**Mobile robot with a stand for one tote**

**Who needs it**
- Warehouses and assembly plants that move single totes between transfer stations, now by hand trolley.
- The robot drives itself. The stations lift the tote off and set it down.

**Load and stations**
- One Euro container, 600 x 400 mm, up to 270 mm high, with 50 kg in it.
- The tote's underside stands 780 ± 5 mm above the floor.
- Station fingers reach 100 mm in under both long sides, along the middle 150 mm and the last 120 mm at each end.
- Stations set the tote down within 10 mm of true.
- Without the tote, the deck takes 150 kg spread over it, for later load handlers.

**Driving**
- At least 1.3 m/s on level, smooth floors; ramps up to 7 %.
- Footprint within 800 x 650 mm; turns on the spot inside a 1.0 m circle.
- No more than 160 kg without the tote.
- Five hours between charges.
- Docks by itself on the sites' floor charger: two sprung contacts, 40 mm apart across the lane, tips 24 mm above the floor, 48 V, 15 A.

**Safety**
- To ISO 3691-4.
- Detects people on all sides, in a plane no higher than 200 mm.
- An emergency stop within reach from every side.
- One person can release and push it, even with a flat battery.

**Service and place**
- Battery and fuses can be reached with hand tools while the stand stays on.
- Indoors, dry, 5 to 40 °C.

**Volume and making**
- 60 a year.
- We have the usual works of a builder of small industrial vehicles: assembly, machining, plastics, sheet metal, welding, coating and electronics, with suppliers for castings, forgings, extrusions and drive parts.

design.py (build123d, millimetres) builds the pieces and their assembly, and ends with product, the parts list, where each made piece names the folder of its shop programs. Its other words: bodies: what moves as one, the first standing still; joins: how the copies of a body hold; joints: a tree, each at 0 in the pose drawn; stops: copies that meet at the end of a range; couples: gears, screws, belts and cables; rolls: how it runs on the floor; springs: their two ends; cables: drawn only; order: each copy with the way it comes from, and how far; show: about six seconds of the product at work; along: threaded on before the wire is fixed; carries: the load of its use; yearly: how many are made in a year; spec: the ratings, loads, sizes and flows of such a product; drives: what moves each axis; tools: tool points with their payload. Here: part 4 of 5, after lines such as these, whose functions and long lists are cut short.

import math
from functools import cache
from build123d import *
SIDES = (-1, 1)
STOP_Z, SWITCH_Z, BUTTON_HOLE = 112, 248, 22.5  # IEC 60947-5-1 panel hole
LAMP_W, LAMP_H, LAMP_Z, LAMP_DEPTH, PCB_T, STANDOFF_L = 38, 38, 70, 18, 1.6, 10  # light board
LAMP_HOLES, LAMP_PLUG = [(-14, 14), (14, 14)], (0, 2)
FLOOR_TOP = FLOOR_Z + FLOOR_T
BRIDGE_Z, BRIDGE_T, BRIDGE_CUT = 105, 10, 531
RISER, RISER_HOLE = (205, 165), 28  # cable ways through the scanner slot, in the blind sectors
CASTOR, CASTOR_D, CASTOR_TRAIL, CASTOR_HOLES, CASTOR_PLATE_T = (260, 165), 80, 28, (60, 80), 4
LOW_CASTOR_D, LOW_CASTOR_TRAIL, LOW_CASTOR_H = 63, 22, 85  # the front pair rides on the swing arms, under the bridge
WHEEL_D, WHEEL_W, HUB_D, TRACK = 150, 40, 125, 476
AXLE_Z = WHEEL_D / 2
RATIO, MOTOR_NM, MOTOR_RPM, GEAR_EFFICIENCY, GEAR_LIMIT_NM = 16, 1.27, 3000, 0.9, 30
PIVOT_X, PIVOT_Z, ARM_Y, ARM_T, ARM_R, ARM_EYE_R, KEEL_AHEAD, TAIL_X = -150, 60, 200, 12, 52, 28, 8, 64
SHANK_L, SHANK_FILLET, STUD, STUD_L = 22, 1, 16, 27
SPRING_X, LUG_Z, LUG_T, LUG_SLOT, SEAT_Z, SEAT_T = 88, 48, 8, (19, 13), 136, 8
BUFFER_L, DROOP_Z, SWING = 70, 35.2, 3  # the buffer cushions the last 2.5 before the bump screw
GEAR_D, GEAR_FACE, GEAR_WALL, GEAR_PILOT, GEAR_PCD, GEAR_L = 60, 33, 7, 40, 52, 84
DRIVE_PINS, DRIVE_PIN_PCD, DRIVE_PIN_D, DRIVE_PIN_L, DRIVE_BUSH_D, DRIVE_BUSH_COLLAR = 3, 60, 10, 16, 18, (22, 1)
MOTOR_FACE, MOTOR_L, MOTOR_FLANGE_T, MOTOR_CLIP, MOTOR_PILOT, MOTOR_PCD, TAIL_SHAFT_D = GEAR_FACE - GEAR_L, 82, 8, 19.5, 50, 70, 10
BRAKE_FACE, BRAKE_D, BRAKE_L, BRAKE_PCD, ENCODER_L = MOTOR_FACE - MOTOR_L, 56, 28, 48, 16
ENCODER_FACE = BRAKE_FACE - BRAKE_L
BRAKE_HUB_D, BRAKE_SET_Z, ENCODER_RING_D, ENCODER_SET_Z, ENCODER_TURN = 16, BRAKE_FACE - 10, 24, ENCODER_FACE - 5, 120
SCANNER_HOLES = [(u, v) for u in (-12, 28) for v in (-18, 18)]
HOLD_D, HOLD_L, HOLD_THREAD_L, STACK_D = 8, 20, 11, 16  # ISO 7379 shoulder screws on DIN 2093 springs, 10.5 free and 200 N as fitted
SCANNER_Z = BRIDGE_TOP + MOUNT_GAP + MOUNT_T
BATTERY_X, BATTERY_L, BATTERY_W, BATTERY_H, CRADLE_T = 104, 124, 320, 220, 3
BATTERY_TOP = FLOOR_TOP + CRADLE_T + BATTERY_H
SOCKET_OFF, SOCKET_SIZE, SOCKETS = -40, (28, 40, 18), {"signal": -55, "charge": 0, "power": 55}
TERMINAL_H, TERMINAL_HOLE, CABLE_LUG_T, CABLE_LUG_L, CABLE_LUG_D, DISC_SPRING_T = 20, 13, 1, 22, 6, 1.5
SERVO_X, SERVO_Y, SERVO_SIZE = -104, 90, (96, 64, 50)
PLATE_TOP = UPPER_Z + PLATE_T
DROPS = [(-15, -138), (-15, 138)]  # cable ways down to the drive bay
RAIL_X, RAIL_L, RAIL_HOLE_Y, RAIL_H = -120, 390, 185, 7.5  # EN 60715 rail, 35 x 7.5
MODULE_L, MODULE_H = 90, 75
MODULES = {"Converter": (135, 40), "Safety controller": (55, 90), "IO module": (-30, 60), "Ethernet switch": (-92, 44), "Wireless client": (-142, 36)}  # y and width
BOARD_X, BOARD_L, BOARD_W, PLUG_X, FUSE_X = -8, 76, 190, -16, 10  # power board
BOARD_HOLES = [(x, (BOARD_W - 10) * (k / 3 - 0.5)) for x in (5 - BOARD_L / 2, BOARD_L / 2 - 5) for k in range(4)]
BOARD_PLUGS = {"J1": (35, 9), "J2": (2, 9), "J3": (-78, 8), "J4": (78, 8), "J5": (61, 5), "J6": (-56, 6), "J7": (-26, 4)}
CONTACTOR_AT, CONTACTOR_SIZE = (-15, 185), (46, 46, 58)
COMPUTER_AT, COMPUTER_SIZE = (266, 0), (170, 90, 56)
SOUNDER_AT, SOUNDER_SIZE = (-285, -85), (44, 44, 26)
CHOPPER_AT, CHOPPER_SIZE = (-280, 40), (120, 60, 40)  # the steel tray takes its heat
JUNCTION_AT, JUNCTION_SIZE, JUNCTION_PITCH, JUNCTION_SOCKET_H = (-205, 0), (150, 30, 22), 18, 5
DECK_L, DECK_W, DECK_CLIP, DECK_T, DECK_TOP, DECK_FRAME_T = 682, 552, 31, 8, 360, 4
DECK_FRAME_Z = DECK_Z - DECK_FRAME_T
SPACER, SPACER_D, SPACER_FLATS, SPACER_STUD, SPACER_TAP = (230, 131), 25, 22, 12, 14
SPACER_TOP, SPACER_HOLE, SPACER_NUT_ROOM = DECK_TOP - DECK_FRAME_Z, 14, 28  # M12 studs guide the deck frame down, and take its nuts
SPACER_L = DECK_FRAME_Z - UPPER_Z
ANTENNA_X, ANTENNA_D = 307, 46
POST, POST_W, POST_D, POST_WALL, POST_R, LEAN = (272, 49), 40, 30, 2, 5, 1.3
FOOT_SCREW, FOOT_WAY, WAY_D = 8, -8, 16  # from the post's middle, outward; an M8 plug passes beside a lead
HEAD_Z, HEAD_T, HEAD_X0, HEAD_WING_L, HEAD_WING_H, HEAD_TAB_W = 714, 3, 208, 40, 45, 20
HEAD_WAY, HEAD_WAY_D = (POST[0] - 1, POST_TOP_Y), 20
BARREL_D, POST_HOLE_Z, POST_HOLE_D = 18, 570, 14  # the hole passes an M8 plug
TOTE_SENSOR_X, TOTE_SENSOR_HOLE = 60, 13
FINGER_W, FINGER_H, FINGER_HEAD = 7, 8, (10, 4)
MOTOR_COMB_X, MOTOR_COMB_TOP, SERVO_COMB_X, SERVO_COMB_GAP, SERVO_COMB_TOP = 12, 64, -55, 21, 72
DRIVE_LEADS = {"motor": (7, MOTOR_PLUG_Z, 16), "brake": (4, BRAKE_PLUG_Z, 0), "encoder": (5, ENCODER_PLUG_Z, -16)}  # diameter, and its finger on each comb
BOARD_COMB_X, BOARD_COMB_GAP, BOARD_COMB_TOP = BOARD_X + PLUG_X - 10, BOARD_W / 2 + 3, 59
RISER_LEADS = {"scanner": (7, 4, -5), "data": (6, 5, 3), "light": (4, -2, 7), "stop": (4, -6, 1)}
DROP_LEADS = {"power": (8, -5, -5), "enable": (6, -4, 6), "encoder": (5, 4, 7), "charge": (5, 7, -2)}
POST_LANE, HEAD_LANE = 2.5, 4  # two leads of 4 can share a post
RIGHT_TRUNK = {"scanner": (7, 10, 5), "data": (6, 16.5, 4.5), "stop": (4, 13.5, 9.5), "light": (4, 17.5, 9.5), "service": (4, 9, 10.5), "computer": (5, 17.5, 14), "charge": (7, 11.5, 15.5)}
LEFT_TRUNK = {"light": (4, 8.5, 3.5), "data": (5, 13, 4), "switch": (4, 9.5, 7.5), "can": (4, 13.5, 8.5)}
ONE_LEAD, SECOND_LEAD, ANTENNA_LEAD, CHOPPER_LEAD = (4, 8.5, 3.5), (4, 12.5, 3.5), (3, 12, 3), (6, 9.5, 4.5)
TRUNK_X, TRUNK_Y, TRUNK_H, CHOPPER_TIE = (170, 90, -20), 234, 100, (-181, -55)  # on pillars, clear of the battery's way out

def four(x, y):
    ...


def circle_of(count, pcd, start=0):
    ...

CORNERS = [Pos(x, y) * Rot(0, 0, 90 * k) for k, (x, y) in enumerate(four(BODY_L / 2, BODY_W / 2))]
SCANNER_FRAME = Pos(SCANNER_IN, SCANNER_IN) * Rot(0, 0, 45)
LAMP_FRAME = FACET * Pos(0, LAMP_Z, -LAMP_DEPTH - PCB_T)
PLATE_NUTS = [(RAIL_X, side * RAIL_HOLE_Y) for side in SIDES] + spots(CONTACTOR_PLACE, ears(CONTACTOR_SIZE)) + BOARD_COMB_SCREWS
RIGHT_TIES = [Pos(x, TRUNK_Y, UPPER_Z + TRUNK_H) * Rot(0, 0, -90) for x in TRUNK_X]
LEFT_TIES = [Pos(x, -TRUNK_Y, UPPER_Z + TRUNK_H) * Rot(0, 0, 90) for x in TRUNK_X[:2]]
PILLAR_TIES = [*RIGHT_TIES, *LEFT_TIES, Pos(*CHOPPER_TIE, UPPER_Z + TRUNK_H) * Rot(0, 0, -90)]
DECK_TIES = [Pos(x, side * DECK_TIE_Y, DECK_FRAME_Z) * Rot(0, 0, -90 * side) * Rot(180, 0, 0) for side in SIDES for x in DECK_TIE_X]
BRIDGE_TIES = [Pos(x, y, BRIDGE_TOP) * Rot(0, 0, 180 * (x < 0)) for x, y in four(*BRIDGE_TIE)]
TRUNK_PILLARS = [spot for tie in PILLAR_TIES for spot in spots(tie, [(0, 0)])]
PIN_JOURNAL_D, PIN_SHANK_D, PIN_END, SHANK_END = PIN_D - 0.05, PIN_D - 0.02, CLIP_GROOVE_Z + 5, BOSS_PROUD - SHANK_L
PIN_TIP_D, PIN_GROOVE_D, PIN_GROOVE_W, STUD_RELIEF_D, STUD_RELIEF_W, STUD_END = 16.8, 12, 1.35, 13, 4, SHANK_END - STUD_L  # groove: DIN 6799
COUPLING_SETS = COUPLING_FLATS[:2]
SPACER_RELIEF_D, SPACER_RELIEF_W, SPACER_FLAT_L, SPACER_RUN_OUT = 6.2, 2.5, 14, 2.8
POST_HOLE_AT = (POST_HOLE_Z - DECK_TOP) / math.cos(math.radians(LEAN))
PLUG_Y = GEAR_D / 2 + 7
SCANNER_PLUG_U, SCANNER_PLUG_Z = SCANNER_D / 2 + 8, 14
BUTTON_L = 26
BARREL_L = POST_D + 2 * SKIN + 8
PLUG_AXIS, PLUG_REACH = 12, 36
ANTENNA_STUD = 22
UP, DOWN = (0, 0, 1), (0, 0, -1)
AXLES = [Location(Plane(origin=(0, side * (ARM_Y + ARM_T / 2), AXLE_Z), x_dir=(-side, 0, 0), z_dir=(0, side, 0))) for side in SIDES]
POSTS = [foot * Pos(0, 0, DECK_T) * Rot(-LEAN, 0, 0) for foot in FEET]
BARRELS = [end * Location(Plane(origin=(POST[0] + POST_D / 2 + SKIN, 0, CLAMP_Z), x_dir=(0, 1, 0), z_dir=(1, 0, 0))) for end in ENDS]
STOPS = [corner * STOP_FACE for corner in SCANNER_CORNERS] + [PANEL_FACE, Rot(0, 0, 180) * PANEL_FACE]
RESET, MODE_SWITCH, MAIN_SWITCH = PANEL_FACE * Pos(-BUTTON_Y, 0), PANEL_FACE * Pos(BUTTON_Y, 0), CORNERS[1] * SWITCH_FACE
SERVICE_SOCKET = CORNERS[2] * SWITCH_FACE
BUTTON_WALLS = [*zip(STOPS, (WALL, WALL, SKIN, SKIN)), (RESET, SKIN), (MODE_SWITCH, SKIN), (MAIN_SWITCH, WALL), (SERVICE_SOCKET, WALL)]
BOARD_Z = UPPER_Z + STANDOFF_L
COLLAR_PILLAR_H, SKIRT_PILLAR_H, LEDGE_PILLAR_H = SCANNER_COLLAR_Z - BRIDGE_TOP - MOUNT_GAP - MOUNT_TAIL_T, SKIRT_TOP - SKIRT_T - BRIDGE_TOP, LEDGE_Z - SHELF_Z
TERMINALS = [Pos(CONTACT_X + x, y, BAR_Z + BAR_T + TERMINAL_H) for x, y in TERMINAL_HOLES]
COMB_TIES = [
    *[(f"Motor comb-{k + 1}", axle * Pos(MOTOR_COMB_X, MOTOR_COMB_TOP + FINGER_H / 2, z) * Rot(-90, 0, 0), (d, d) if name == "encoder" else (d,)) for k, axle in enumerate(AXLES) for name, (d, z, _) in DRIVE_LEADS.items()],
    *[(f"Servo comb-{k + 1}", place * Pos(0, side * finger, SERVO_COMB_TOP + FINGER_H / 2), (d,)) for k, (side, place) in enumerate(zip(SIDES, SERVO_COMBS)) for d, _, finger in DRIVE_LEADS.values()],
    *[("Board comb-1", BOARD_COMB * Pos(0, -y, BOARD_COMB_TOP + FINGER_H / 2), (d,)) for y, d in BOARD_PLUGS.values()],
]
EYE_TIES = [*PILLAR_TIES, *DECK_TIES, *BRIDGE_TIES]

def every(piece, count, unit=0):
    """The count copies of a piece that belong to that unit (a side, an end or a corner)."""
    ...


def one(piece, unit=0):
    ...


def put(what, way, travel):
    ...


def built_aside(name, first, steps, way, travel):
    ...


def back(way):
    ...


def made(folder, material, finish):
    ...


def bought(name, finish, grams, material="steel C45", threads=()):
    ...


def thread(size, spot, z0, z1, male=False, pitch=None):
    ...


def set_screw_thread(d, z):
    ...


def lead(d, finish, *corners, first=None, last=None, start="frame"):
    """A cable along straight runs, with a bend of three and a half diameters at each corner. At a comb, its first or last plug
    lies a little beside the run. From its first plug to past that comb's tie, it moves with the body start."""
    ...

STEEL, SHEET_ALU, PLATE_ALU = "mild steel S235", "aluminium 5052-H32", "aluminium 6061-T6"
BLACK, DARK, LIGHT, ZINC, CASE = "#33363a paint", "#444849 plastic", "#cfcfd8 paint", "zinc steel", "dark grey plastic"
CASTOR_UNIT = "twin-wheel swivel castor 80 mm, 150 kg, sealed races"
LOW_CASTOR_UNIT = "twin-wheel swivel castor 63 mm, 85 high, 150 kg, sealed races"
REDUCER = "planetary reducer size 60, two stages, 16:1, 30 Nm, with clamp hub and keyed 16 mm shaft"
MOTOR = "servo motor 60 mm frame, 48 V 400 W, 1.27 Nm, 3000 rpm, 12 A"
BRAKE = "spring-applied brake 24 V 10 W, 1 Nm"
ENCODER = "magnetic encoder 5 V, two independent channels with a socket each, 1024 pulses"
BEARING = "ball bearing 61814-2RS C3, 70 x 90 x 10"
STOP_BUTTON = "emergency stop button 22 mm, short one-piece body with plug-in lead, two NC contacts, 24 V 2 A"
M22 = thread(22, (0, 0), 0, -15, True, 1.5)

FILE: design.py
STANDARD = {  # all but the terminals' screws and studs go in with medium threadlocker, of a kind that doesn't craze plastics
    "ISO4762 M3x20": ["Encoder screw"], "ISO4762 M3x30": ["Brake screw"], "ISO4762 M4x6": ["Junction box screw", "Unit screw"],
    "ISO4762 M4x8": ["Servo drive screw", "Contactor screw", "Battery strap screw", "Electronics plate screw"], "ISO4762 M4x10": ["Servo comb screw", "Board comb screw"],
    "ISO4762 M5x12": ["Lamp bracket screw"], "ISO4762 M5x16": ["Contact block screw", "Reducer screw", "Motor screw", "Drive cap screw", "Lower corner screw"], "ISO4762 M5x20": ["Motor comb screw"],
    "ISO4762 M6x10": ["Terminal screw"], "ISO4762 M6x16": ["Bar screw"], "ISO4762 M6x20": ["Spindle screw"],
    "ISO4762 M8x12": ["Castor screw", "Low castor screw", "Foot screw", "Tray screw"], "ISO4762 M10x120": ["Droop screw"],
    "ISO7380 M3x6": ["Power board screw", "Light board screw"], "ISO7380 M3x8": ["Tote sensor screw"],
    "ISO7380 M4x6": ["Panel screw", "Tie screw"], "ISO7380 M4x8": ["Corner cap screw", "Rail screw"], "ISO7380 M4x10": ["Collar screw", "Ledge screw"],
    "ISO7380 M5x8": ["Antistatic strap screw", "Cover face screw"], "ISO7380 M5x10": ["End skirt screw"], "ISO7380 M5x12": ["Cover side screw"], "ISO7380 M5x40": ["Clamp bolt"],
    "ISO10642 M3x12": ["Deck edge screw"], "ISO10642 M4x10": ["Guide screw"], "ISO10642 M4x12": ["Deck corner screw"],
    "ISO10642 M5x16": ["Scanner screw", "Deck screw"], "ISO10642 M6x20": ["Side skirt screw"],
    "ISO7089 M5": ["Contact block washer"], "ISO7089 M16": ["Pivot washer"], "ISO4032 M5": ["Clamp nut"], "ISO4032 M10": ["Droop lock nut", "Bump lock nut"], "ISO7040 M16": ["Pivot nut"], "ISO4035 M12": ["Antenna nut", "Deck nut"],
    "ISO4026 M3x4": ["Brake set screw"], "ISO4026 M3x6": ["Encoder set screw"], "ISO4026 M4x10": ["Coupling set screw"], "ISO4026 M5x40": ["Levelling screw"], "ISO4026 M10x40": ["Bump screw"],
    "CLINCH M4": ["Plate nut", "Guide nut"], "CLINCH M5": ["Tab nut", "Side nut"], "INSERT M5x8": ["Corner insert"],
    "DIN6799 12": ["Pivot clip"], "ISO2338 4x10": ["Scanner dowel"], "ISO2338 10x16": ["Coupling pin"], "STANDOFF M3x10": ["Standoff", "Lamp standoff"],
}
IN_VIEW = ["Deck screw", "Deck corner screw", "Deck edge screw", "Cover face screw", "Cover side screw", "Clamp bolt", "Clamp nut", "Guide screw", "Side skirt screw"]
TIE_NAMES = {**{(d,): f"Cable tie {d}" for d in range(4, 10)}, (5, 5): "Encoder leads tie"}
EYE_TIE_LEADS = {"Right trunk tie": "seven leads", "Front trunk tie": "six leads", "Left trunk tie": "four leads", "Chopper lead tie": "a 6 mm lead",
                 "Antenna lead tie": "leads of 4 and 3 mm", "Stop lead tie": "two 4 mm leads", "Single lead tie": "a 4 mm lead"}
PIECES = {
    "Floor plate": made("floor_plate", STEEL, BLACK),
    "Side web": made("side_web", STEEL, BLACK),
    "Pivot boss": made("pivot_boss", STEEL, BLACK),
    "Bulkhead": made("bulkhead", STEEL, BLACK),
    "Castor bridge": made("castor_bridge", STEEL, BLACK),
    "Gusset": made("gusset", STEEL, BLACK),
    "Spring seat": made("spring_seat", STEEL, BLACK),
    "Battery cradle": made("battery_cradle", STEEL, BLACK),
    "Upper tray": made("upper_tray", STEEL, BLACK),
    "Battery strap": made("battery_strap", STEEL, ZINC),
    "Battery pad": made("battery_pad", "foam", "black foam"),
    "Electronics plate": made("electronics_plate", SHEET_ALU, "aluminium"),
    "Contact block": made("contact_block", "phenolic laminate", "black plastic"),
    "Contact bar": made("contact_bar", "copper", "nickel"),
    "Scanner bracket": made("scanner_bracket", PLATE_ALU, "black anodised aluminium"),
    "Swing arm": made("swing_arm", STEEL, ZINC),
    "Castor shoe": made("castor_shoe", STEEL, ZINC),
    "Spring lug": made("spring_lug", STEEL, ZINC),
    "Pivot tube": made("pivot_tube", STEEL, ZINC),
    "Pivot pin": {**made("pivot_pin", "steel C45", "nickel"), "threads": [thread(STUD, (0, 0), SHANK_END - STUD_RELIEF_W, STUD_END, True)]},
    "Spring": made("spring", "spring steel", "blackened steel"),
    "Spindle": made("spindle", "steel C45", "blackened steel"),
    "Wheel hub": made("wheel_hub", PLATE_ALU, "aluminium"),
    "Drive cap": made("drive_cap", "steel C45", "#55c0a0 paint"),
    "Coupling hub": made("coupling_hub", "steel C45", "blackened steel"),
    "Scanner corner": made("scanner_corner", "ABS", DARK),
    "Lower corner": made("lower_corner", "ABS", DARK),
    "Corner lid": made("corner_lid", "ABS", DARK),
    "Corner cap": made("corner_cap", "PA12", DARK),
    "Upper corner": made("upper_corner", "ABS", DARK),
    "Switch corner": made("switch_corner", "ABS", DARK),
    "Lamp bracket": made("lamp_bracket", STEEL, BLACK),
    "Light strip": made("light_strip", "acrylic", "clear"),
    "Scanner collar": made("scanner_collar", SHEET_ALU, BLACK),
    "Side skirt": made("side_skirt", SHEET_ALU, LIGHT),
    "Grip pocket": made("grip_pocket", "PA12", "black plastic"),
    "End skirt": made("end_skirt", SHEET_ALU, LIGHT),
    "Side panel": made("side_panel", SHEET_ALU, LIGHT),
    "End panel": made("end_panel", SHEET_ALU, LIGHT),
    "Rosette": made("rosette", PLATE_ALU, "aluminium"),
    "Ledge": made("ledge", STEEL, BLACK),
    "Neck half": made("neck_half", STEEL, BLACK),
    "Deck spacer": {**made("deck_spacer", "free-cutting steel 11SMnPb30", "blackened steel"), "threads": [thread(8, (0, 0), -SPACER_RELIEF_W, -SPACER_STUD, True), thread(12, (0, 0), SPACER_L + SPACER_RUN_OUT, SPACER_L + SPACER_TOP, True)]},
    "Deck frame": made("deck_frame", STEEL, BLACK),
    "Deck": made("deck", PLATE_ALU, BLACK),
    "Hatch plate": made("hatch_plate", PLATE_ALU, "aluminium"),
    "Inner panel": made("inner_panel", SHEET_ALU, BLACK),
    "Centre insert": made("centre_insert", "acrylic", "black plastic"),
    "Post foot": made("post_foot", STEEL, BLACK),
    "Post": made("post", STEEL, BLACK),
    "Cable post": made("cable_post", STEEL, BLACK),
    "Head bracket": made("head_bracket", STEEL, BLACK),
    "Top frame": made("top_frame", STEEL, BLACK),
    "Button panel": made("button_panel", STEEL, BLACK),
    "Rear cover": made("rear_cover", STEEL, BLACK),
    "Sensor clamp": made("sensor_clamp", STEEL, BLACK),
    "Clamp sleeve": made("clamp_sleeve", "free-cutting steel 11SMnPb30", "blackened steel"),
    "End guide": made("end_guide", "stainless steel 304", "stainless steel"),
    "Side guide": made("side_guide", "stainless steel 304", "stainless steel"),
    "Motor comb": made("motor_comb", SHEET_ALU, "aluminium"),
    "Servo comb": made("servo_comb", SHEET_ALU, "aluminium"),
    "Board comb": made("board_comb", SHEET_ALU, "aluminium"),
    "Light board": made("light_board", "FR4", "green plastic"),
    "Power board": made("power_board", "FR4", "green plastic"),
    "Castor plate": bought(CASTOR_UNIT, ZINC, 400),
    "Castor fork": bought(CASTOR_UNIT, ZINC, 500),
    "Castor wheel": bought(CASTOR_UNIT, "dark grey plastic", 250, "PA6"),
    "Low castor plate": bought(LOW_CASTOR_UNIT, ZINC, 400),
    "Low castor fork": bought(LOW_CASTOR_UNIT, ZINC, 450),
    "Low castor wheel": bought(LOW_CASTOR_UNIT, "dark grey plastic", 160, "PA6"),
    "Reducer housing": bought(REDUCER, "steel", 750, threads=[thread(5, spot, GEAR_FACE, GEAR_FACE - 10) for spot in circle_of(4, GEAR_PCD, 45)] + [thread(5, spot, MOTOR_FACE, MOTOR_FACE + 12) for spot in circle_of(4, MOTOR_PCD, 45)]),
    "Reducer input": bought(REDUCER, "steel", 200),
    "Reducer output": bought(REDUCER, "steel", 250),
    "Motor stator": bought(MOTOR, "black paint", 1000, PLATE_ALU, [thread(3, spot, BRAKE_FACE, BRAKE_FACE + 9) for spot in circle_of(3, BRAKE_PCD, 30)]),
    "Motor rotor": bought(MOTOR, "steel", 400),
    "Brake magnet": bought(BRAKE, ZINC, 330, threads=[thread(3, spot, ENCODER_FACE, ENCODER_FACE + 8) for spot in circle_of(2, BRAKE_PCD, ENCODER_TURN)]),
    "Brake disc": bought(BRAKE, "steel", 40, threads=[set_screw_thread(BRAKE_HUB_D, BRAKE_SET_Z)]),
    "Encoder head": bought(ENCODER, "black plastic", 50, "PA6"),
    "Encoder ring": bought(ENCODER, "steel", 15, threads=[set_screw_thread(ENCODER_RING_D, ENCODER_SET_Z)]),
    "Tyre": bought("band tyre 150 x 40, bore 125, polyurethane 92 Shore A on a steel band, 300 kg", "#3fae8c plastic", 550),
    "Bearing inner ring": bought(BEARING, "steel", 75, "bearing steel 100Cr6"),
    "Bearing outer ring": bought(BEARING, "steel", 60, "bearing steel 100Cr6"),
    "Shaft seal": bought("radial lip seal 75 x 95 x 7, NBR", "black rubber", 30, "rubber NBR"),
    "Circlip": {**bought("circlip without lugs for a 70 shaft, groove 67, even section 5.5 x 2.5", "blackened steel", 22, "spring steel"), "flexible": True},
    "Key": bought("parallel key DIN 6885 A 5 x 5 x 25", "steel", 5),
    "Coupling bush": bought("flanged coupling bush 10 x 18 x 6, polyurethane 90 Shore A", "yellow rubber", 2, "TPU"),
    "Pivot bush": bought("flanged polymer plain bush 20 x 23 x 16.5", "dark grey plastic", 3, "PA6"),
    "Thrust washer": bought("hardened chamfered washer EN 14399-6, 21 x 37 x 4", ZINC, 22),
    "End washer": bought("hardened support ring DIN 988 S, 17 x 24 x 1.5", "blackened steel", 3, "spring steel"),
    "Buffer": bought("polyurethane hollow buffer 22 x 70", "yellow rubber", 25, "TPU"),
    "Scanner bracket screw": bought("shoulder screw ISO 7379, 8 x 20, M6", "blackened steel", 15, threads=[thread(6, (0, 0), -HOLD_L, -HOLD_L - HOLD_THREAD_L, True)]),
    "Disc spring stack": bought("ten disc springs DIN 2093 B 16 in series, 16 x 8.2 x 0.6", "blackened steel", 7, "spring steel"),
    "Antistatic strap": bought("antistatic strap 20 x 3, conductive rubber", "black rubber", 8, "rubber"),
    "Battery": bought("LiFePO4 battery pack 48 V 30 Ah with BMS protection (30 A steady, 60 A for 10 s), thermistor, main fuse, charge port, switch input and two handles", "#2c3e63 paint", 18000, PLATE_ALU),
    "Servo drive": bought("servo drive 48 V, 15 A rated, 45 A peak, with STO and brake output", "black anodised aluminium", 450, PLATE_ALU),
    "Laser scanner": bought("safety laser scanner 275 degrees with field-select inputs, 24 V 4 W", "#38383c plastic", 700, "PC", [thread(5, spot, 0, 9) for spot in SCANNER_HOLES]),
    "Rail": bought("mounting rail EN 60715 35 x 7.5, 390 long", ZINC, 130, STEEL),
    "Converter": bought("DC-DC converter 48 V to 24 V 120 W with current limit, diode-coupled service input and rail clip", "aluminium", 500, "PC"),
    "Safety controller": bought("safety controller 24 V 6 W with speed monitor for two encoders, relay output and rail clip", "yellow plastic", 450, "PC"),
    "IO module": bought("CAN input and output module 24 V 3 W with rail clip", "light grey plastic", 250, "PC"),
    "Ethernet switch": bought("Ethernet switch, 5 ports, 24 V 3 W with rail clip", CASE, 250, "PC"),
    "Wireless client": bought("WLAN client 24 V 5 W with rail clip", CASE, 300, "PC"),
    "Contactor": bought("single-pole DC contactor 48 V 100 A with mirror contact, coil 24 V 3 W", "black plastic", 350, "PBT-GF30"),
    "Computer": bought("fanless computer with gyroscope and CAN port, 24 V 25 W", "black anodised aluminium", 1400, PLATE_ALU),
    "Sounder": bought("sounder 24 V 1 W", "black plastic", 50, "ABS"),
    "Braking chopper": bought("braking chopper for 48 V, on at 57 V, with 3.3 ohm resistor and thermal cut-out, 500 J a stop", "black anodised aluminium", 550, PLATE_ALU),
    "Junction box": bought("M8 junction box, 8 ways, with two keyed trunk plugs", CASE, 190, "PA6"),
    "Antenna": bought("WLAN puck antenna with M12 stud", "#20283c plastic", 40, "PC", [thread(12, (0, 0), 0, -ANTENNA_STUD, True)]),
    "Stop button body": bought(STOP_BUTTON, "yellow plastic", 35, "PA6", [M22]),
    "Stop button head": bought(STOP_BUTTON, "red plastic", 12, "PA6"),
    "Reset button": bought("push button 22 mm, lit, 24 V", "#4a9fd8 plastic", 30, "PA6", [M22]),
    "Mode selector": bought("key switch 22 mm with spring return, key free only at rest, two NO contacts, 24 V", "black plastic", 45, "PA6", [M22]),
    "Main switch": bought("selector switch 22 mm, on and off, 60 V 2 A", "black plastic", 35, "PA6", [M22]),
    "Service socket": bought("keyed panel socket 22 mm, four poles, 60 V 16 A, with cap", "black plastic", 30, "PA6", [M22]),
    "Button nut": bought("ring nut M22 x 1.5", "black plastic", 3, "PA6", [thread(22, (0, 0), 0, 6, pitch=1.5)]),
    "Barrel sensor": bought("ultrasonic sensor M18, 24 V 1 W", "#e6dc6e plastic", 40, "PBT-GF30", [thread(BARREL_D, (0, 0), 0, -BARREL_L, True, 1), thread(12, (0, 0), -BARREL_L, -BARREL_L - 7, True, 1)]),
    "Sensor nut": bought("sensor nut M18 x 1", "nickel", 5, "brass C360", [thread(BARREL_D, (0, 0), 0, 4, pitch=1)]),
    "Sensor plug": bought("angled M12 sensor plug, keyed, on a lead with a straight M8 plug", "#8fce94 plastic", 15, "PA6", [thread(12, (0, 0), 0, -7, pitch=1)]),
    "Tote sensor": bought("photoelectric proximity sensor 24 V 1 W", "blue plastic", 25, "ABS", [thread(3, (0, side * TOTE_SENSOR_HOLE), 0, -8) for side in SIDES]),

    "Collar pillar": bought("hex spacer M4 x 35, male and female", ZINC, 10, threads=[thread(4, (0, 0), 0, -4.5, True), thread(4, (0, 0), COLLAR_PILLAR_H, COLLAR_PILLAR_H - 10)]),
    "Skirt pillar": bought("hex spacer M5 x 45, male and female", ZINC, 18, threads=[thread(5, (0, 0), 0, -8, True), thread(5, (0, 0), SKIRT_PILLAR_H, SKIRT_PILLAR_H - 10)]),
    "Ledge pillar": bought("hex spacer M4 x 85, male and female", ZINC, 27, threads=[thread(4, (0, 0), 0, -8, True), thread(4, (0, 0), LEDGE_PILLAR_H, LEDGE_PILLAR_H - 10)]),
    "Trunk pillar": bought("hex spacer M4 x 100, male and female", ZINC, 32, threads=[thread(4, (0, 0), 0, -6, True), thread(4, (0, 0), TRUNK_H, TRUNK_H - 10)]),
    "Bar washer": bought("large washer ISO 7093, 6.4 x 18 x 1.6", "nickel", 3, "brass C260"),
    "Terminal post": bought("hex spacer M6 x 20, male and female, tinned brass", "nickel", 13, "brass C360", [thread(6, (0, 0), 0, -7, True), thread(6, (0, 0), TERMINAL_H, TERMINAL_H - 10)]),
    "Cable lug": bought("ring terminal M6 for 4 mm2, tinned copper", "nickel", 3, "copper"),
    "Terminal washer": bought("conical spring washer DIN 6796, 6.4 x 14 x 1.5", ZINC, 2, "spring steel"),
    "Neck seal": bought("edge seal for 2 mm sheet, EPDM sponge, 8 x 17, 2.3 m", "black foam", 110, "foam"),
    "Foot grommet": bought("split strain-relief grommet for a 16 hole in 12 mm and two 4 mm leads, with blanking pin", "black rubber", 3, "rubber"),
    "Head grommet": bought("split strain-relief grommet for a 20 hole in 3 mm and two 4 mm leads, with blanking pins", "black rubber", 3, "rubber"),
    "Tray grommet": bought("split strain-relief grommet for a 28 hole in 4 mm and leads of 7, 6, 4 and 4 mm", "black rubber", 5, "rubber"),
    "Light lead grommet": bought("split strain-relief grommet for a 28 hole in 4 mm and a 4 mm lead", "black rubber", 6, "rubber"),
    "Plate grommet": bought("split strain-relief grommet for a 28 hole in 3 mm and leads of 8, 6, 5 and 5 mm", "black rubber", 4, "rubber"),
    "Post grommet": bought("split strain-relief grommet for a 14 hole in 2 mm and a 4 mm lead", "black rubber", 1, "rubber"),
    **{name: {**bought(f"cable tie 4.5 wide, closed on {' + '.join(map(str, sizes))} mm", "black plastic", 0.5, "PA6"), "flexible": True} for sizes, name in TIE_NAMES.items()},
    **{name: bought(f"cable tie 4.5 wide with an M4 screw eye, closed on {leads}", "black plastic", 1, "PA6") for name, leads in EYE_TIE_LEADS.items()},
    "Tote": {**bought("Euro container 600 x 400 x 270", "#c8403a plastic", 2500, "PP"), "prop": True},
    **{name: {"bought": size, **({"finish": "stainless steel"} if name in IN_VIEW else {})} for size, names in STANDARD.items() for name in names},
}

HANDS = ("left", "right")
LOWER_CORNERS = ["Scanner corner-1", "Lower corner-1", "Scanner corner-2", "Lower corner-2"]
POST_NAMES = ["Cable post-1", "Post-1", "Cable post-2", "Post-2"]
POST_PAIRS = [(0, 3), (1, 2)]  # the posts of the front end, then of the rear
DIAGONALS = [(x, y, 0) for x, y in four(math.sqrt(0.5), math.sqrt(0.5))]
ON_ARM = {"Swing arm": 1, "Pivot tube": 1, "Spring lug": 1, "Pivot bush": 2, "Spindle": 1, "Spindle screw": 6, "Reducer housing": 1, "Reducer screw": 4, "Motor stator": 1, "Motor screw": 2,
          "Motor comb": 1, "Motor comb screw": 2, "Brake magnet": 1, "Brake screw": 3, "Encoder head": 1, "Encoder screw": 2, "Bearing inner ring": 2, "Circlip": 1, "Castor shoe": 1, "Low castor plate": 1, "Low castor screw": 4}
ON_WHEEL = {"Wheel hub": 1, "Tyre": 1, "Shaft seal": 1, "Bearing outer ring": 2, "Drive cap": 1, "Drive cap screw": 6,
            "Coupling bush": DRIVE_PINS, "Coupling pin": DRIVE_PINS, "Coupling hub": 1, "Coupling set screw": 2, "Key": 1, "Reducer output": 1}
ON_ROTOR = {"Motor rotor": 1, "Reducer input": 1, "Brake disc": 1, "Brake set screw": 1, "Encoder ring": 1, "Encoder set screw": 1}

ties_on = {comb: [] for comb, _, _ in COMB_TIES}
for sizes, name in TIE_NAMES.items():
    for k, comb in enumerate(comb for comb, _, gripped in COMB_TIES if gripped == sizes):
        ties_on[comb].append(one(name, k))

bodies, joints, joins, stops, couples, springs, drives, wheels, swivels = {"frame": ["Floor plate-1"]}, [], [], [], [], [], [], [], []
for k, (hand, side) in enumerate(zip(HANDS, SIDES)):
    arm, wheel, rotor, axle = f"{hand} arm", f"{hand} wheel", f"{hand} rotor", [0, side * TRACK / 2, AXLE_Z]
    for body, members in ((arm, ON_ARM), (wheel, ON_WHEEL), (rotor, ON_ROTOR)):
        bodies[body] = [copy for piece, count in members.items() for copy in every(piece, count, k)]
    bodies[arm] += ties_on[one("Motor comb", k)]
    joints += [
        {"name": f"{hand} suspension", "type": "hinge", "on": "frame", "moves": arm, "at": [PIVOT_X, side * ARM_Y, PIVOT_Z], "axis": [0, -1, 0], "range": [-SWING, SWING]},
        {"name": wheel, "type": "hinge", "on": arm, "moves": wheel, "at": axle, "axis": [0, -1, 0]},
        {"name": rotor, "type": "hinge", "on": arm, "moves": rotor, "at": [0, side * SERVO_Y, AXLE_Z], "axis": [0, -1, 0]},
    ]
    wheels.append([wheel, one("Tyre", k)])
    for name, kind, carrier, x, d, trail, height in (
        (f"front {hand}", "Low castor", arm, -CASTOR[0], LOW_CASTOR_D, LOW_CASTOR_TRAIL, LOW_CASTOR_H),
        (f"rear {hand}", "Castor", "frame", CASTOR[0], CASTOR_D, CASTOR_TRAIL, BRIDGE_Z),
    ):
        bodies[f"{name} fork"], bodies[f"{name} castor"] = [one(f"{kind} fork", k)], every(f"{kind} wheel", 2, k)  # each of the twin wheels turns by itself
        joints += [
            {"name": f"{name} swivel", "type": "hinge", "on": carrier, "moves": f"{name} fork", "at": [x, side * CASTOR[1], height - 12], "axis": [0, 0, 1]},
            {"name": f"{name} castor", "type": "hinge", "on": f"{name} fork", "moves": f"{name} castor", "at": [x + trail, side * CASTOR[1], d / 2], "axis": [0, -1, 0]},
        ]
        wheels.append([f"{name} castor", *bodies[f"{name} castor"]])
        swivels.append(f"{name} swivel")
    stops += [{"joint": f"{hand} suspension", "at": at, "between": [one(piece, k), one(stop, k)]} for at, piece, stop in ((SWING, "Swing arm", "Bump screw"), (-SWING, "Spring lug", "Droop screw"))]
    couples.append({"follows": rotor, "drive": wheel, "ratio": RATIO, "between": [one("Reducer input", k), one("Reducer output", k)], "unit": True})
    springs.append({"copy": one("Spring", k), "from": ["frame", [SPRING_X, side * ARM_Y, SEAT_Z]], "to": [arm, [SPRING_X, side * ARM_Y, LUG_Z + LUG_T]]})
    drives.append({"joint": wheel, "by": [one("Motor stator", k), one("Motor rotor", k)], "rated": round(MOTOR_NM * RATIO * GEAR_EFFICIENCY), "peak": GEAR_LIMIT_NM, "speed": MOTOR_RPM * 6 / RATIO, "brake": True})
    joins += [  # the welds are MAG fillets
        *[[one(piece, k), "Floor plate-1", "weld"] for piece in ("Side web", "Bulkhead")],
        *[[one("Side web", k), bulkhead, "weld"] for bulkhead in every("Bulkhead", 2)],
        [one("Castor bridge", k), one("Bulkhead", k), "weld"], *[[one(piece, k), one("Side web", k), "weld"] for piece in ("Spring seat", "Pivot boss")],
        *[[gusset, one(plate, k), "weld"] for gusset in every("Gusset", 2, k) for plate in ("Castor bridge", "Bulkhead")],
        *[[one(piece, k), one("Swing arm", k), "weld"] for piece in ("Pivot tube", "Spring lug", "Castor shoe")], [one("Neck half", k), "Ledge-1", "weld"],
        [one("Tyre", k), one("Wheel hub", k), "glue"],  # anaerobic retaining compound
        [one("Shaft seal", k), one("Wheel hub", k), "press"], ["Neck seal-1", one("Neck half", k), "glue"],
        *[[bush, one("Pivot tube", k), "press"] for bush in every("Pivot bush", 2, k)],
        *[[race, one("Wheel hub", k), "press"] for race in every("Bearing outer ring", 2, k)],
        *[[pin, one("Castor bridge", k), "press"] for pin in every("Scanner dowel", 2, k)],
        *[[pin, one("Coupling hub", k), "press"] for pin in every("Coupling pin", DRIVE_PINS, k)],
        *[[bush, seat, "press"] for bush, pin in zip(every("Coupling bush", DRIVE_PINS, k), every("Coupling pin", DRIVE_PINS, k)) for seat in (one("Drive cap", k), pin)],
        [one("Circlip", k), one("Spindle", k), "snap"], [one("Pivot clip", k), one("Pivot pin", k), "snap"],
        [one("Key", k), one("Reducer output", k), "press"], [one("Reducer input", k), one("Motor rotor", k), "clamp"],
        [one("Buffer", k), one("Droop screw", k), "press"],
        [one("Corner lid", k), one("Lower corner", k), "glue"], [one("Grip pocket", k), one("Side skirt", k), "glue"], [one("Battery pad", k), "Battery strap-1", "glue"],
        *[[one(piece, k), "Upper tray-1", "snap"] for piece in ("Tray grommet", "Light lead grommet")],
        [one("Plate grommet", k), "Electronics plate-1", "snap"], [one("Post grommet", k), one("Cable post", k), "snap"],  # grommets are soft, and are squeezed into their holes
        *[[tab_nut, one("Head bracket", k), "press"] for tab_nut in every("Tab nut", 2, k)],
        *[[POST_NAMES[n], one("Head bracket", k), "weld"] for n in POST_PAIRS[k]],
    ]
for k, (x, _) in enumerate(four(*POST)):
    joins += [
        [one("Post foot", k), POST_NAMES[k], "weld"],  # a butt seam, ground flush
        [one("Head grommet", k), one("Head bracket", int(x > 0)), "snap"], [one("Foot grommet", k), "Deck frame-1", "snap"],
        [one("Side nut", k), one("Head bracket", int(x > 0)), "press"],
        *[[insert, LOWER_CORNERS[k], "press"] for insert in every("Corner insert", 2, k)],  # knurled, and melted in
        *[[standoff, one("Lamp bracket", k), "press"] for standoff in every("Lamp standoff", 2, k)],
        [one("Light strip", k), one("Corner cap", k), "glue"],
    ]
joins += [
    ["Battery cradle-1", "Floor plate-1", "weld"], ["Centre insert-1", "Hatch plate-1", "glue"],
    *[[guide_nut, "Top frame-1", "press"] for guide_nut in every("Guide nut", 12)],
    *[[insert, "Electronics plate-1", "press"] for insert in every("Standoff", len(BOARD_HOLES)) + every("Plate nut", len(PLATE_NUTS))],
    *[[tie, comb, "tie"] for comb, ties in ties_on.items() for tie in ties],
    *[[one(module), "Rail-1", "snap"] for module in MODULES],
    *[["Tote-1", guide_copy, "rests"] for guide_copy in every("End guide", 2) + every("Side guide", 4)],
]


def tie_up(*combs):
    return {"put": [tie for comb in combs for tie in ties_on[comb]], "in_place": "tied"}


def tie_screws(ties):
    return [one("Tie screw", EYE_TIES.index(tie)) for tie in ties]


def frame_steps():
    steps = [{"put": ["Floor plate-1"]}]
    for k, side in enumerate(SIDES):
        steps += built_aside(f"{HANDS[k]} web", one("Side web", k), [put(one("Pivot boss", k), (0, -side, 0), 20)], UP, 60)
    for k, side in enumerate(SIDES):
        bridge = built_aside(f"bridge {k + 1}", one("Castor bridge", k), [put(every("Gusset", 2, k), DOWN, 20)], (side, 0, 0), 90)
        steps += [put(one("Bulkhead", k), (side, 0, 0), 60), *bridge, put(one("Spring seat", k), (0, side, 0), 50)]
    contacts = [put(every("Contact bar", 2), DOWN, 20), put(every("Bar washer", 4), UP, 10), put(every("Bar screw", 4), UP, 30),
                *[put(every(piece, 2), UP, 30) for piece in ("Terminal post", "Cable lug", "Terminal washer", "Terminal screw")]]
    steps += [put("Battery cradle-1", UP, 200), *built_aside("charging contacts", "Contact block-1", contacts, UP, 200)]
    return steps + [put(every("Contact block washer", 4), UP, 180), put(every("Contact block screw", 4), UP, 180), put("Antistatic strap-1", DOWN, 70), put("Antistatic strap screw-1", (1, 0, 0), 20)]


def drive_steps(k):
    out, hand = (0, SIDES[k], 0), HANDS[k]
    inward, bushes = back(out), every("Pivot bush", 2, k)
    races = [put([one("Bearing inner ring", 2 * k + n), one("Bearing outer ring", 2 * k + n)], out, 40) for n in range(2)]
    bench = [
        put(one("Pivot tube", k), out, 60), put(one("Spring lug", k), (1, 0, 0), 30), put(one("Castor shoe", k), UP, 20), put(bushes[0], inward, 25), put(bushes[1], out, 25),
        put(one("Spindle", k), out, 50), put(every("Spindle screw", 6, k), inward, 30),
        put([one(f"Reducer {part}", k) for part in ("housing", "input", "output")], inward, 100), put(every("Reducer screw", 4, k), out, 40),
        put([one("Motor stator", k), one("Motor rotor", k)], inward, 45), put(every("Motor screw", 2, k), inward, 130),
        put(one("Motor comb", k), (-SIDES[k], 0, 0), 30), put(every("Motor comb screw", 2, k), inward, 130),
        put([one("Brake magnet", k), one("Brake disc", k)], inward, 50), put(every("Brake screw", 3, k), inward, 45),
        put([one("Encoder head", k), one("Encoder ring", k)], inward, 20), put(every("Encoder screw", 2, k), inward, 30),
        put([one("Brake set screw", k), one("Encoder set screw", k)], (-SIDES[k], 0, 0), 30),
        *built_aside(f"{hand} hub", one("Wheel hub", k), [put(one("Tyre", k), out, 45), *races, put(one("Shaft seal", k), inward, 15)], out, 65),
        put(one("Circlip", k), out, 35), put(one("Key", k), (-SIDES[k], 0, 0), 12), put(one("Drive cap", k), out, 35), put(every("Drive cap screw", 6, k), out, 30),
        put(every("Coupling bush", DRIVE_PINS, k), out, 15), *built_aside(f"{hand} coupling", one("Coupling hub", k), [put(every("Coupling pin", DRIVE_PINS, k), inward, 20)], out, 35),
        *[put(screw, tuple((AXLES[k] * place).z_axis.direction), 60) for screw, place in zip(every("Coupling set screw", 2, k), COUPLING_SETS)],
    ]
    return [
        put(one("Pivot pin", k), out, 110), put(one("Pivot washer", k), inward, 30), put(one("Pivot nut", k), inward, 30), put(one("Thrust washer", k), out, 80),
        *built_aside(f"{hand} drive", one("Swing arm", k), bench, out, 260),
        put(one("End washer", k), out, 20), put(one("Pivot clip", k), UP, 25),
        {"put": [one("Spring", k), one("Buffer", k)], "path": [[40, 0, 0], [0, SIDES[k] * 100, 0]]},  # they go in with the arm hanging, and the droop screw draws the spring to length
        put(one("Droop screw", k), DOWN, 140), put(one("Droop lock nut", k), UP, 20), put(one("Bump screw", k), UP, 45), put(one("Bump lock nut", k), UP, 20),
    ]


def scanner_steps(k):
    bench = [put(every("Levelling screw", 3, k), UP, 20), put(one("Laser scanner", k), UP, 20), put(every("Scanner screw", 4, k), DOWN, 25),
             put(every("Collar pillar", 2, k), UP, 90), put(one("Scanner collar", k), UP, 60), put(every("Collar screw", 2, k), UP, 60)]
    return [put(every("Scanner dowel", 2, k), UP, 20), *built_aside(f"scanner {k + 1}", one("Scanner bracket", k), bench, DIAGONALS[2 * k], 160),
            put(every("Disc spring stack", 2, k), DOWN, 30), put(every("Scanner bracket screw", 2, k), DOWN, 40)]


def castor_steps(kind, k):
    return [put([one(f"{kind} plate", k), one(f"{kind} fork", k), *every(f"{kind} wheel", 2, k)], DOWN, 110), put(every(f"{kind} screw", 4, k), DOWN, 110)]


def button_steps(button, number):
    out = tuple(BUTTON_WALLS[number][0].z_axis.direction)
    return [put(button, out, 50), put(one("Button nut", number), back(out), 50)]


def stop_button(k):
    return [one("Stop button body", k), one("Stop button head", k)]


def lower_corner_steps(k):
    out = DIAGONALS[k]
    lamp = [put(every("Lamp standoff", 2, k), back(out), 20), put(one("Light board", k), out, 20), put(every("Light board screw", 2, k), out, 20)]
    fittings = [put(every("Corner insert", 2, k), DOWN, 15), *(button_steps(stop_button(k // 2), k // 2) if k % 2 == 0 else [put(one("Corner lid", k // 2), UP, 10)])]
    return [
        *built_aside(f"lamp {k + 1}", one("Lamp bracket", k), lamp, out, 60), put(every("Lamp bracket screw", 2, k), DOWN, 25),
        *built_aside(f"lower corner {k + 1}", LOWER_CORNERS[k], fittings, out, 120), put(every("Lower corner screw", 2, k), DOWN, 30),
        *built_aside(f"cap {k + 1}", one("Corner cap", k), [put(one("Light strip", k), UP, 10)], out, 80), put(every("Corner cap screw", 2, k), DOWN, 35),
    ]


def skirt_steps(k):
    across = (0, SIDES[k], 0)
    skirt = built_aside(f"{HANDS[k]} skirt", one("Side skirt", k), [put(one("Grip pocket", k), DOWN, 20)], across, 100)
    return [put(one("End skirt", k), (SIDES[k], 0, 0), 110), *skirt, put(every("Rosette", 2, k), across, 15), put(every("Side skirt screw", 2, k), across, 30)]


def upper_steps():
    plate = [put(every("Standoff", len(BOARD_HOLES)) + every("Plate nut", len(PLATE_NUTS)), DOWN, 15), put("Plate grommet-1", DOWN, 15), put("Plate grommet-2", UP, 15), put("Rail-1", UP, 20), put(every("Rail screw", 2), UP, 20),
             put("Power board-1", UP, 20), put(every("Power board screw", len(BOARD_HOLES)), UP, 20), put("Board comb-1", UP, 60), put(every("Board comb screw", 2), UP, 80),
             put("Contactor-1", UP, 20), put(every("Contactor screw", 2), UP, 70), put([one(module) for module in MODULES], UP, 70)]
    steps = [
        *built_aside("tray", "Upper tray-1", [put(every("Tray grommet", 2) + every("Light lead grommet", 2), UP, 15)], UP, 40), put(every("Tray screw", 4) + every("Deck spacer", 4), UP, 25),
        put("Battery-1", UP, 320), *built_aside("battery clamp", "Battery strap-1", [put(every("Battery pad", 2), DOWN, 60)], UP, 150), put(every("Battery strap screw", 2), UP, 150),
        *built_aside("electronics", "Electronics plate-1", plate, UP, 150), put(every("Electronics plate screw", 4), UP, 150),
        put(["Computer-1", "Sounder-1", "Braking chopper-1"], UP, 150), put(every("Unit screw", 6), UP, 150), tie_up("Board comb-1"), put(every("Trunk pillar", len(TRUNK_PILLARS)), UP, 60),
        put([*every("Right trunk tie", 2), "Front trunk tie-1", *every("Left trunk tie", 2), "Chopper lead tie-1"], UP, 40), put(tie_screws(PILLAR_TIES), UP, 40),
    ]
    for k, fitting in enumerate(("Main switch-1", "Service socket-1")):
        steps += built_aside(f"switch corner {k + 1}", one("Switch corner", k), button_steps(fitting, 6 + k), UP, 150)
    steps += [put(every("Upper corner", 2), UP, 150), put(every("Ledge pillar", 8), UP, 150)]
    for k, side in enumerate(SIDES):
        steps += [put(one("Side panel", k), (0, side, 0), 50), put(one("End panel", k), (side, 0, 0), 50)]
    return steps + [put(every("Panel screw", 10), UP, 150), *built_aside("rim", "Ledge-1", [put(every("Neck half", 2), UP, 20)], UP, 60), put(every("Ledge screw", 8), UP, 60), put("Neck seal-1", UP, 20)]


def stand_steps():
    bench = [put("Deck-1", UP, 20), put(every("Deck corner screw", 4) + every("Deck edge screw", 4) + every("Antenna", 2), UP, 30), put(every("Antenna nut", 2), DOWN, 20),
             put("Junction box-1", DOWN, 20), put(every("Junction box screw", 2), DOWN, 30),
             put(every("Antenna lead tie", 2) + every("Single lead tie", 3)[2:] + every("Stop lead tie", 5)[2:], DOWN, 20), put(tie_screws(DECK_TIES), DOWN, 20)]
    for k, side in enumerate(SIDES):
        out, clamps = (side, 0, 0), every("Sensor clamp", 2, k)
        nuts = [put(every("Tab nut", 2, k), back(out), 10), *[put(one("Side nut", n), (0, -four(1, 1)[n][1], 0), 10) for n in POST_PAIRS[k]]]
        welding = [put([POST_NAMES[n] for n in POST_PAIRS[k]], DOWN, 20), put([one("Post foot", n) for n in POST_PAIRS[k]], DOWN, 20)]
        bench += [
            *built_aside(f"post pair {k + 1}", one("Head bracket", k), nuts + welding, UP, 30), put([one("Foot screw", n) for n in POST_PAIRS[k]], DOWN, 35),
            put([one("Foot grommet", n) for n in POST_PAIRS[k]], DOWN, 25), put([one("Head grommet", n) for n in POST_PAIRS[k]], UP, 20), put(one("Post grommet", k), back(out), 15),
            put(clamps[0], out, 30), put(every("Clamp bolt", 2, k), out, 55), put(every("Clamp sleeve", 2, k), back(out), 50), put(clamps[1], back(out), 30), put(every("Clamp nut", 2, k), back(out), 20),
            put(one("Barrel sensor", k), out, 60), put(one("Sensor nut", k), back(out), 25), put(one("Sensor plug", k), back(out), 20),
        ]
    front = (-1, 0, 0)
    buttons = button_steps(stop_button(2), 2) + button_steps("Reset button-1", 4) + button_steps("Mode selector-1", 5)
    bench += [
        *built_aside("seat", "Top frame-1", [put(every("Guide nut", 12), DOWN, 70), put("Tote sensor-1", DOWN, 70), put(every("Tote sensor screw", 2), UP, 15)], UP, 80),
        *built_aside("buttons", "Button panel-1", buttons, front, 135), *built_aside("rear stop", "Rear cover-1", button_steps(stop_button(3), 3), (1, 0, 0), 95),
        *[put(every("Cover face screw", 2, k), (side, 0, 0), 20) for k, side in enumerate(SIDES)],
        *[put(every("Cover side screw", 2, k), (0, side, 0), 20) for k, side in enumerate(SIDES)],
        put(every("End guide", 2) + every("Side guide", 4), UP, 20), put(every("Guide screw", 12), UP, 45),
    ]
    lid = [{"put": [plate], "path": [[0, 0, 20], [0, -DECK_W, 0]]} for plate in ("Hatch plate-1", "Inner panel-1")]  # once the stand's trunks and the antennas are plugged in
    return [*built_aside("stand", "Deck frame-1", bench, UP, 40), put(every("Deck nut", 4), UP, 20), *lid, put("Centre insert-1", UP, 20), put(every("Deck screw", 4), UP, 45), put("Tote-1", UP, 50)]


order = [
    *frame_steps(), *drive_steps(0), *drive_steps(1), put(every("Servo drive", 2), UP, 200), put(every("Servo drive screw", 4), UP, 180),
    put(every("Servo comb", 2), UP, 180), put(every("Servo comb screw", 4), UP, 180), tie_up(*every("Motor comb", 2), *every("Servo comb", 2)),
    put(every("Stop lead tie", 2) + every("Single lead tie", 2), UP, 60), put(tie_screws(BRIDGE_TIES), UP, 60),
    *scanner_steps(0), *scanner_steps(1), *[step for k in range(4) for step in lower_corner_steps(k)],
    *[step for kind in ("Low castor", "Castor") for k in range(2) for step in castor_steps(kind, k)],
    put(every("Skirt pillar", 4), UP, 100), *skirt_steps(0), *skirt_steps(1), put(every("End skirt screw", 4), UP, 60),
    *upper_steps(), *stand_steps(),
]

# Supply rails and their loads
#   48 V trunk, 6 mm2, behind the pack's BMS and main fuse: battery > power board J1 > contactor (J2) > the drives' rail.
#   48 V, 20 A fuses F1 and F2, 2.5 mm2: rail > each servo drive (J3, J4), 12 A rated and 22 A for the seconds of a start.
#   48 V, 15 A fuse F3: rail > braking chopper (J6), which takes the motors' energy when the pack refuses it.
#   48 V, 5 A fuse F4: battery > converter (J5).  Precharge: battery > R1 > the safety controller's relay (J7) > rail.
#   48 V, 15 A, 4 mm2: charging bars, or a cable charger at the service socket > the battery's charge port, which its BMS blocks in reverse.
#   24 V, 5 A: converter > safety controller, I/O module, Ethernet switch, wireless client and computer, 76 W in all.
#   Each servo drive: its motor (three phases and earth), its brake (24 V, 0.4 A) and one channel of its encoder (5 V), one cable each.
#   Safety controller in: each encoder's other channel, scanners (two outputs each), four stop buttons (two channels each), reset button,
#     key switch, and the contactor's mirror contact. Out: each scanner's 24 V and two field-select pairs, by speed and direction;
#     precharge relay; contactor coil; 24 V and STO of both drives.
#     A stop is of category 1: the drives ramp down; then STO, the brakes drop, and the contactor and the precharge relay open.
#     The ramps are 1.5 m/s2 to a stop and 0.5 m/s2 from one.
#     The brakes lift with the torque off, so that the robot can be pushed, only while the key is held against its spring; they drop when it
#     is let go or a stop button is pressed. With a dead pack or converter, 24 V for that comes in at the service socket.
#   CAN: computer > I/O module (and battery) > safety controller > both drives.
#   I/O module: four light boards (24 V, 20 mA each), sounder; barrel and tote sensors by way of the junction box.
#   Main switch: the battery's enable input. Every cable but the two charging leads has its return core in the same sheath.
SHOULDER_Z, FRONT_X, REAR_X = PLATE_TOP + RAIL_H + MODULE_H - 22, RAIL_X - MODULE_L / 2, RAIL_X + MODULE_L / 2
SERVO_TOP, LUG_AXIS = FLOOR_TOP + SERVO_SIZE[2], CABLE_LUG_D / 2 + 0.2
JUNCTION_Z, JUNCTION_REAR = DECK_FRAME_Z - 16, JUNCTION_AT[0] + JUNCTION_SIZE[1] / 2
POWER, SIGNAL, DATA, SAFE = "orange rubber", "black rubber", "green rubber", "yellow rubber"


def at(place, x=0, y=0, z=0):
    return tuple((place * Pos(x, y, z)).position)


def module_y(module, along):
    return MODULES[module][0] + along


def down_to(x, y, height, z):
    return [(x, y, height), (x, y, z)]


def shoulder(module, along, height, front=False):
    """From that height down into a terminal on a rail module's shoulder."""
    return down_to(FRONT_X + 8 if front else REAR_X - 8, module_y(module, along), height, SHOULDER_Z)


def from_board(name, finish, height, *corners):
    """From its plug on the power board, through its tie on the comb, up to that height."""
    y, d = BOARD_PLUGS[name]
    x = BOARD_COMB_X + d / 2
    return lead(d, finish, (x, y, PLATE_TOP + BOARD_COMB_TOP), (x, y, height), *corners, first=(BOARD_X + PLUG_X, y, BOARD_Z + PCB_T))


def battery_socket(name, x, y, height):
    return down_to(BATTERY_X + SOCKET_OFF + x, SOCKETS[name] + y, height, BATTERY_TOP + SOCKET_SIZE[2])


def through_drop(k, name, before, after):
    """Through its hole in a grommet of the electronics plate, from one height to the other."""
    _, x, y = DROP_LEADS[name]
    return down_to(DROPS[k][0] + x, DROPS[k][1] + SIDES[k] * y, before, after)


def in_ties(tie, place, x0, x1):
    """Along x, at its place in a row of ties."""
    _, y, z = at(tie, place[1], 0, place[2])
    return [(x0, y, z), (x1, y, z)]


def right_trunk(name, x0, x1):
    return in_ties(RIGHT_TIES[0], RIGHT_TRUNK[name], x0, x1)


def left_trunk(name, x0, x1):
    return in_ties(LEFT_TIES[0], LEFT_TRUNK[name], x0, x1)


def to_face(run, module, along, height):
    """Carries a cable on from a front riser, straight to a module's face."""
    x, y, _ = run[-1]
    return [*run, (x, y, height), (x, module_y(module, along), height), (FRONT_X, module_y(module, along), height)]


def from_drop(k, name, below, height, along):
    """Up from the drive bay, and low between power board and rail to the safety controller's rear face."""
    run, lane, y = through_drop(k, name, below, height), REAR_X + 22, module_y("Safety controller", SIDES[k] * along)
    return [*run, (lane, run[-1][1] - SIDES[k] * 14, height), (lane, y, height), (REAR_X, y, height)]


def to_trunk(run, height):
    return [*run, (*run[-1][:2], height)]


def from_computer(y, height):
    return [(COMPUTER_AT[0] - COMPUTER_SIZE[1] / 2, y, 245), *down_to(186, y, 245, height)]


def corner_run(k, points):
    """Points given for the rear right corner, as they lie at corner k."""
    sx, sy = four(1, 1)[k]
    return [(sx * x, sy * y, z) for x, y, z in points]


def down_post(x, y, lane):
    """Down inside a post, and from below into a socket of its own on the junction box; from the rear, through the ties beside the hatch."""
    sx, sy, box_x = math.copysign(1, x), math.copysign(1, y), JUNCTION_AT[0]
    way = (sx * (POST[0] + lane), sy * (POST[1] + FOOT_WAY))
    if x < 0:
        socket, low = (0.5, 292) if lane > 0 else (1.5, 300)
        run = [(*way, low)]
    else:
        socket, low, place, turn = (2.5, 300, ONE_LEAD, box_x) if lane > 0 else (3.5, 307, SECOND_LEAD, box_x + 6)  # the second lead stays inside and above the first
        run = [(*way, JUNCTION_Z - 2), *in_ties(DECK_TIES[0 if y < 0 else -1], place, way[0], turn), (turn, sy * 100, low)]
    return [(*way, DECK_TOP + 40), *run, *down_to(box_x, sy * socket * JUNCTION_PITCH, low, DECK_FRAME_Z - JUNCTION_SIZE[2] - JUNCTION_SOCKET_H)]


def into_head(x, y, hole, z, lane):
    """Through the inner (-1) or outer (1) hole of the grommet over a post."""
    way = (x * HEAD_WAY[0], y * (HEAD_WAY[1] + hole * HEAD_LANE))
    return [*down_to(*way, z, HEAD_Z - 40), *down_post(x, y, lane)]


def from_service_socket(x, reach, height):
    inside = at(SERVICE_SOCKET, x, 0, -reach)
    return [at(SERVICE_SOCKET, x, 0, -BUTTON_L), inside, (*inside[:2], height)]


def under_riser(name, z):
    _, x, y = RISER_LEADS[name]
    return (RISER[0] + x, RISER[1] + y, z)


def on_bridge(place, y0, y1):
    x, _, z = at(BRIDGE_TIES[2], place[1], 0, place[2])
    return [(x, y0, z), (x, y1, z)]


FAR_MOUNT, FAR_LAMP = CORNERS[2] * SCANNER_FRAME * Pos(0, 0, SCANNER_Z), CORNERS[2] * LAMP_FRAME
SCANNER_RUN = [at(FAR_MOUNT, SCANNER_PLUG_U, 8, SCANNER_PLUG_Z), at(FAR_MOUNT, 79, 8, SCANNER_PLUG_Z), under_riser("scanner", 166)]
SCAN_DATA_RUN = [at(FAR_MOUNT, SCANNER_PLUG_U, -8, SCANNER_PLUG_Z), at(FAR_MOUNT, 67, -8, SCANNER_PLUG_Z), under_riser("data", 155)]
STOP_RUN = [at(STOPS[1], 0, 0, -BUTTON_L), at(STOPS[1], 0, 0, -42), *[at(FAR_MOUNT, *point) for point in ((-30, -39, -7), (-21, -53, 6), (-6, -68, 4), (22, -65, 5))],
            *on_bridge(ONE_LEAD, 228, 184), under_riser("stop", 149)]
LIGHT_RUN = [at(FAR_LAMP, *LAMP_PLUG), at(FAR_LAMP, *LAMP_PLUG, -22), *[at(FAR_MOUNT, *point) for point in ((-36, -36, -33), (-35, -44, -14), (-34, -46, 11), (0, -68, 12), (23, -54, 11))],
             *on_bridge(SECOND_LEAD, 215, 195)]
LIGHT_RUNS = [corner_run(k, [*LIGHT_RUN, under_riser("light", 157)] if k % 2 == 0 else [*LIGHT_RUN[:-2], *on_bridge(ONE_LEAD, 223, 188), (*RISER, 151)]) for k in range(4)]

cables = [
    from_board("J1", POWER, 310, *battery_socket("power", 9, 0, 310)),
    from_board("J2", POWER, 338, *down_to(CONTACTOR_AT[0] - 14, CONTACTOR_AT[1] - 14, 338, PLATE_TOP + CONTACTOR_SIZE[2])),
    from_board("J5", POWER, 304, *shoulder("Converter", -10, 304)),
    from_board("J6", POWER, 308, *in_ties(PILLAR_TIES[-1], CHOPPER_LEAD, -78, -221), (-221, 4, 232), (CHOPPER_AT[0] + CHOPPER_SIZE[1] / 2, 4, 232)),
    from_board("J7", POWER, 299, *shoulder("Safety controller", -39, 299)),
    lead(7, POWER, *from_service_socket(-5, 102, 336), *right_trunk("charge", 222, 81), (44, 218, 337), *battery_socket("charge", 6, 0, 337)),
    lead(4, SIGNAL, *from_service_socket(5, 81, 320), *right_trunk("service", 233, -69), *shoulder("Converter", 14, 318)),
    lead(5, SAFE, *shoulder("Safety controller", 38, 291)[::-1], *down_to(-60, CONTACTOR_AT[1] - 10, 291, 240), (CONTACTOR_AT[0] - CONTACTOR_SIZE[0] / 2, CONTACTOR_AT[1] - 10, 240)),
    lead(4, SIGNAL, at(MAIN_SWITCH, 0, 0, -BUTTON_L), *down_to(275, -210, SWITCH_Z, 309), *left_trunk("switch", 231, 46), *battery_socket("signal", 8, -10, 314)),
    lead(4, SIGNAL, *shoulder("IO module", 3, 300)[::-1], *battery_socket("signal", 8, 10, 300)),
    lead(4, SIGNAL, (SOUNDER_AT[0] + SOUNDER_SIZE[1] / 2, SOUNDER_AT[1], 226), (-240, SOUNDER_AT[1], 226), (-200, module_y("IO module", 6), 226), (FRONT_X, module_y("IO module", 6), 226)),
    lead(4, SIGNAL, *shoulder("Converter", -8, 290, True)[::-1], *shoulder("Safety controller", 25, 290, True)),
    lead(4, SIGNAL, *shoulder("Safety controller", -30, 298, True)[::-1], *shoulder("IO module", 11, 298, True)),
    lead(4, DATA, *shoulder("Safety controller", -38, 289, True)[::-1], *shoulder("IO module", 18, 289, True)),
    lead(4, SIGNAL, *shoulder("IO module", -20, 290, True)[::-1], *shoulder("Ethernet switch", 10, 290, True)),
    lead(4, SIGNAL, *shoulder("Ethernet switch", -8, 292, True)[::-1], *shoulder("Wireless client", 8, 292, True)),
    lead(5, DATA, *shoulder("Ethernet switch", -14, 296)[::-1], *shoulder("Wireless client", -3, 296)),
    lead(5, DATA, *shoulder("Ethernet switch", 3, 343)[::-1], *shoulder("Safety controller", -32, 343)),
    lead(5, SIGNAL, *from_computer(75, 320), *right_trunk("computer", 195, -42), *shoulder("Converter", 5, 331)),
    lead(5, DATA, *from_computer(-75, 310), *left_trunk("data", 236, 65), *shoulder("Ethernet switch", -3, 301)),
    lead(4, DATA, *from_computer(-55, 269), *left_trunk("can", 225, 70), *shoulder("IO module", -8, 338)),
    lead(7, SIGNAL, (JUNCTION_REAR, 10, JUNCTION_Z), (FRONT_X + 8, 10, JUNCTION_Z), *shoulder("Safety controller", -5, 310, True)),
    lead(5, SIGNAL, (JUNCTION_REAR, -28, JUNCTION_Z), *shoulder("IO module", 2, JUNCTION_Z, True)),
    lead(3, SIGNAL, *down_to(-ANTENNA_X, 0, DECK_TOP - ANTENNA_STUD, 316), (-250, -20, 316), *shoulder("Wireless client", -8, 316, True)),
    lead(3, SIGNAL, *down_to(ANTENNA_X, 0, DECK_TOP - ANTENNA_STUD, 314), *in_ties(DECK_TIES[0], ANTENNA_LEAD, 257, 2), *shoulder("Wireless client", -12, 329)),
    lead(4, SIGNAL, (TOTE_SENSOR_X + 10, 0, 765), (180, 0, 765), (235, HEAD_LANE - HEAD_WAY[1], 765), *into_head(1, -1, -1, 765, POST_LANE)),
]

for k, side in enumerate(SIDES):
    arm = f"{HANDS[k]} arm"
    lug, speed = at(TERMINALS[k], CABLE_LUG_L, 0, LUG_AXIS), [(29, side * 98, 173), *from_drop(k, "encoder", 177, 250, 10)]
    for name, finish, across, lift in (("motor", POWER, 6, 7), ("brake", SIGNAL, 4, 5), ("encoder", DATA, 4 + 4 * side, 5), ("encoder", SAFE, 4 - 4 * side, 5)):  # slack loops
        d, along, finger = DRIVE_LEADS[name]
        plug, tie = at(AXLES[k], across, PLUG_Y + lift, along), at(AXLES[k], MOTOR_COMB_X - d / 2 - d * (across == 0), MOTOR_COMB_TOP, along)
        top, y = tie[2] + FINGER_H + FINGER_HEAD[1] + 3.5 * d + 2, side * (SERVO_Y + finger)
        onward, last = (speed, None) if finish == SAFE else (down_to(SERVO_COMB_X - d / 2, y, top, FLOOR_TOP + SERVO_COMB_TOP), (SERVO_COMB_X - 7, y, SERVO_TOP))
        cables.append(lead(d, finish, tie, (*tie[:2], top), *onward, first=plug, last=last, start=arm))
    cables += [
        from_board(("J3", "J4")[k], POWER, 308, *through_drop(k, "power", 308, 143), *down_to(SERVO_X, side * (SERVO_Y + 24), 143, SERVO_TOP)),
        lead(6, SAFE, *from_drop(k, "enable", 185, 238, 24)[::-1], *down_to(SERVO_X - 28, side * (SERVO_Y + 24), 185, SERVO_TOP)),
        lead(5, ("black rubber", "red rubber")[k], lug, *down_to(lug[0] + 22, lug[1], lug[2], 187), *through_drop(k, "charge", 187, 317), *battery_socket("charge", -6, side * 10, 317)),
        lead(4, SIGNAL, at(BARRELS[k], PLUG_REACH, 0, -BARREL_L - PLUG_AXIS), at(BARRELS[k], 64, 0, -BARREL_L - PLUG_AXIS), at(POSTS[2 * k], -37, 0, POST_HOLE_AT), at(POSTS[2 * k], 3, 0, POST_HOLE_AT), *down_post(side, side, POST_LANE)),
    ]
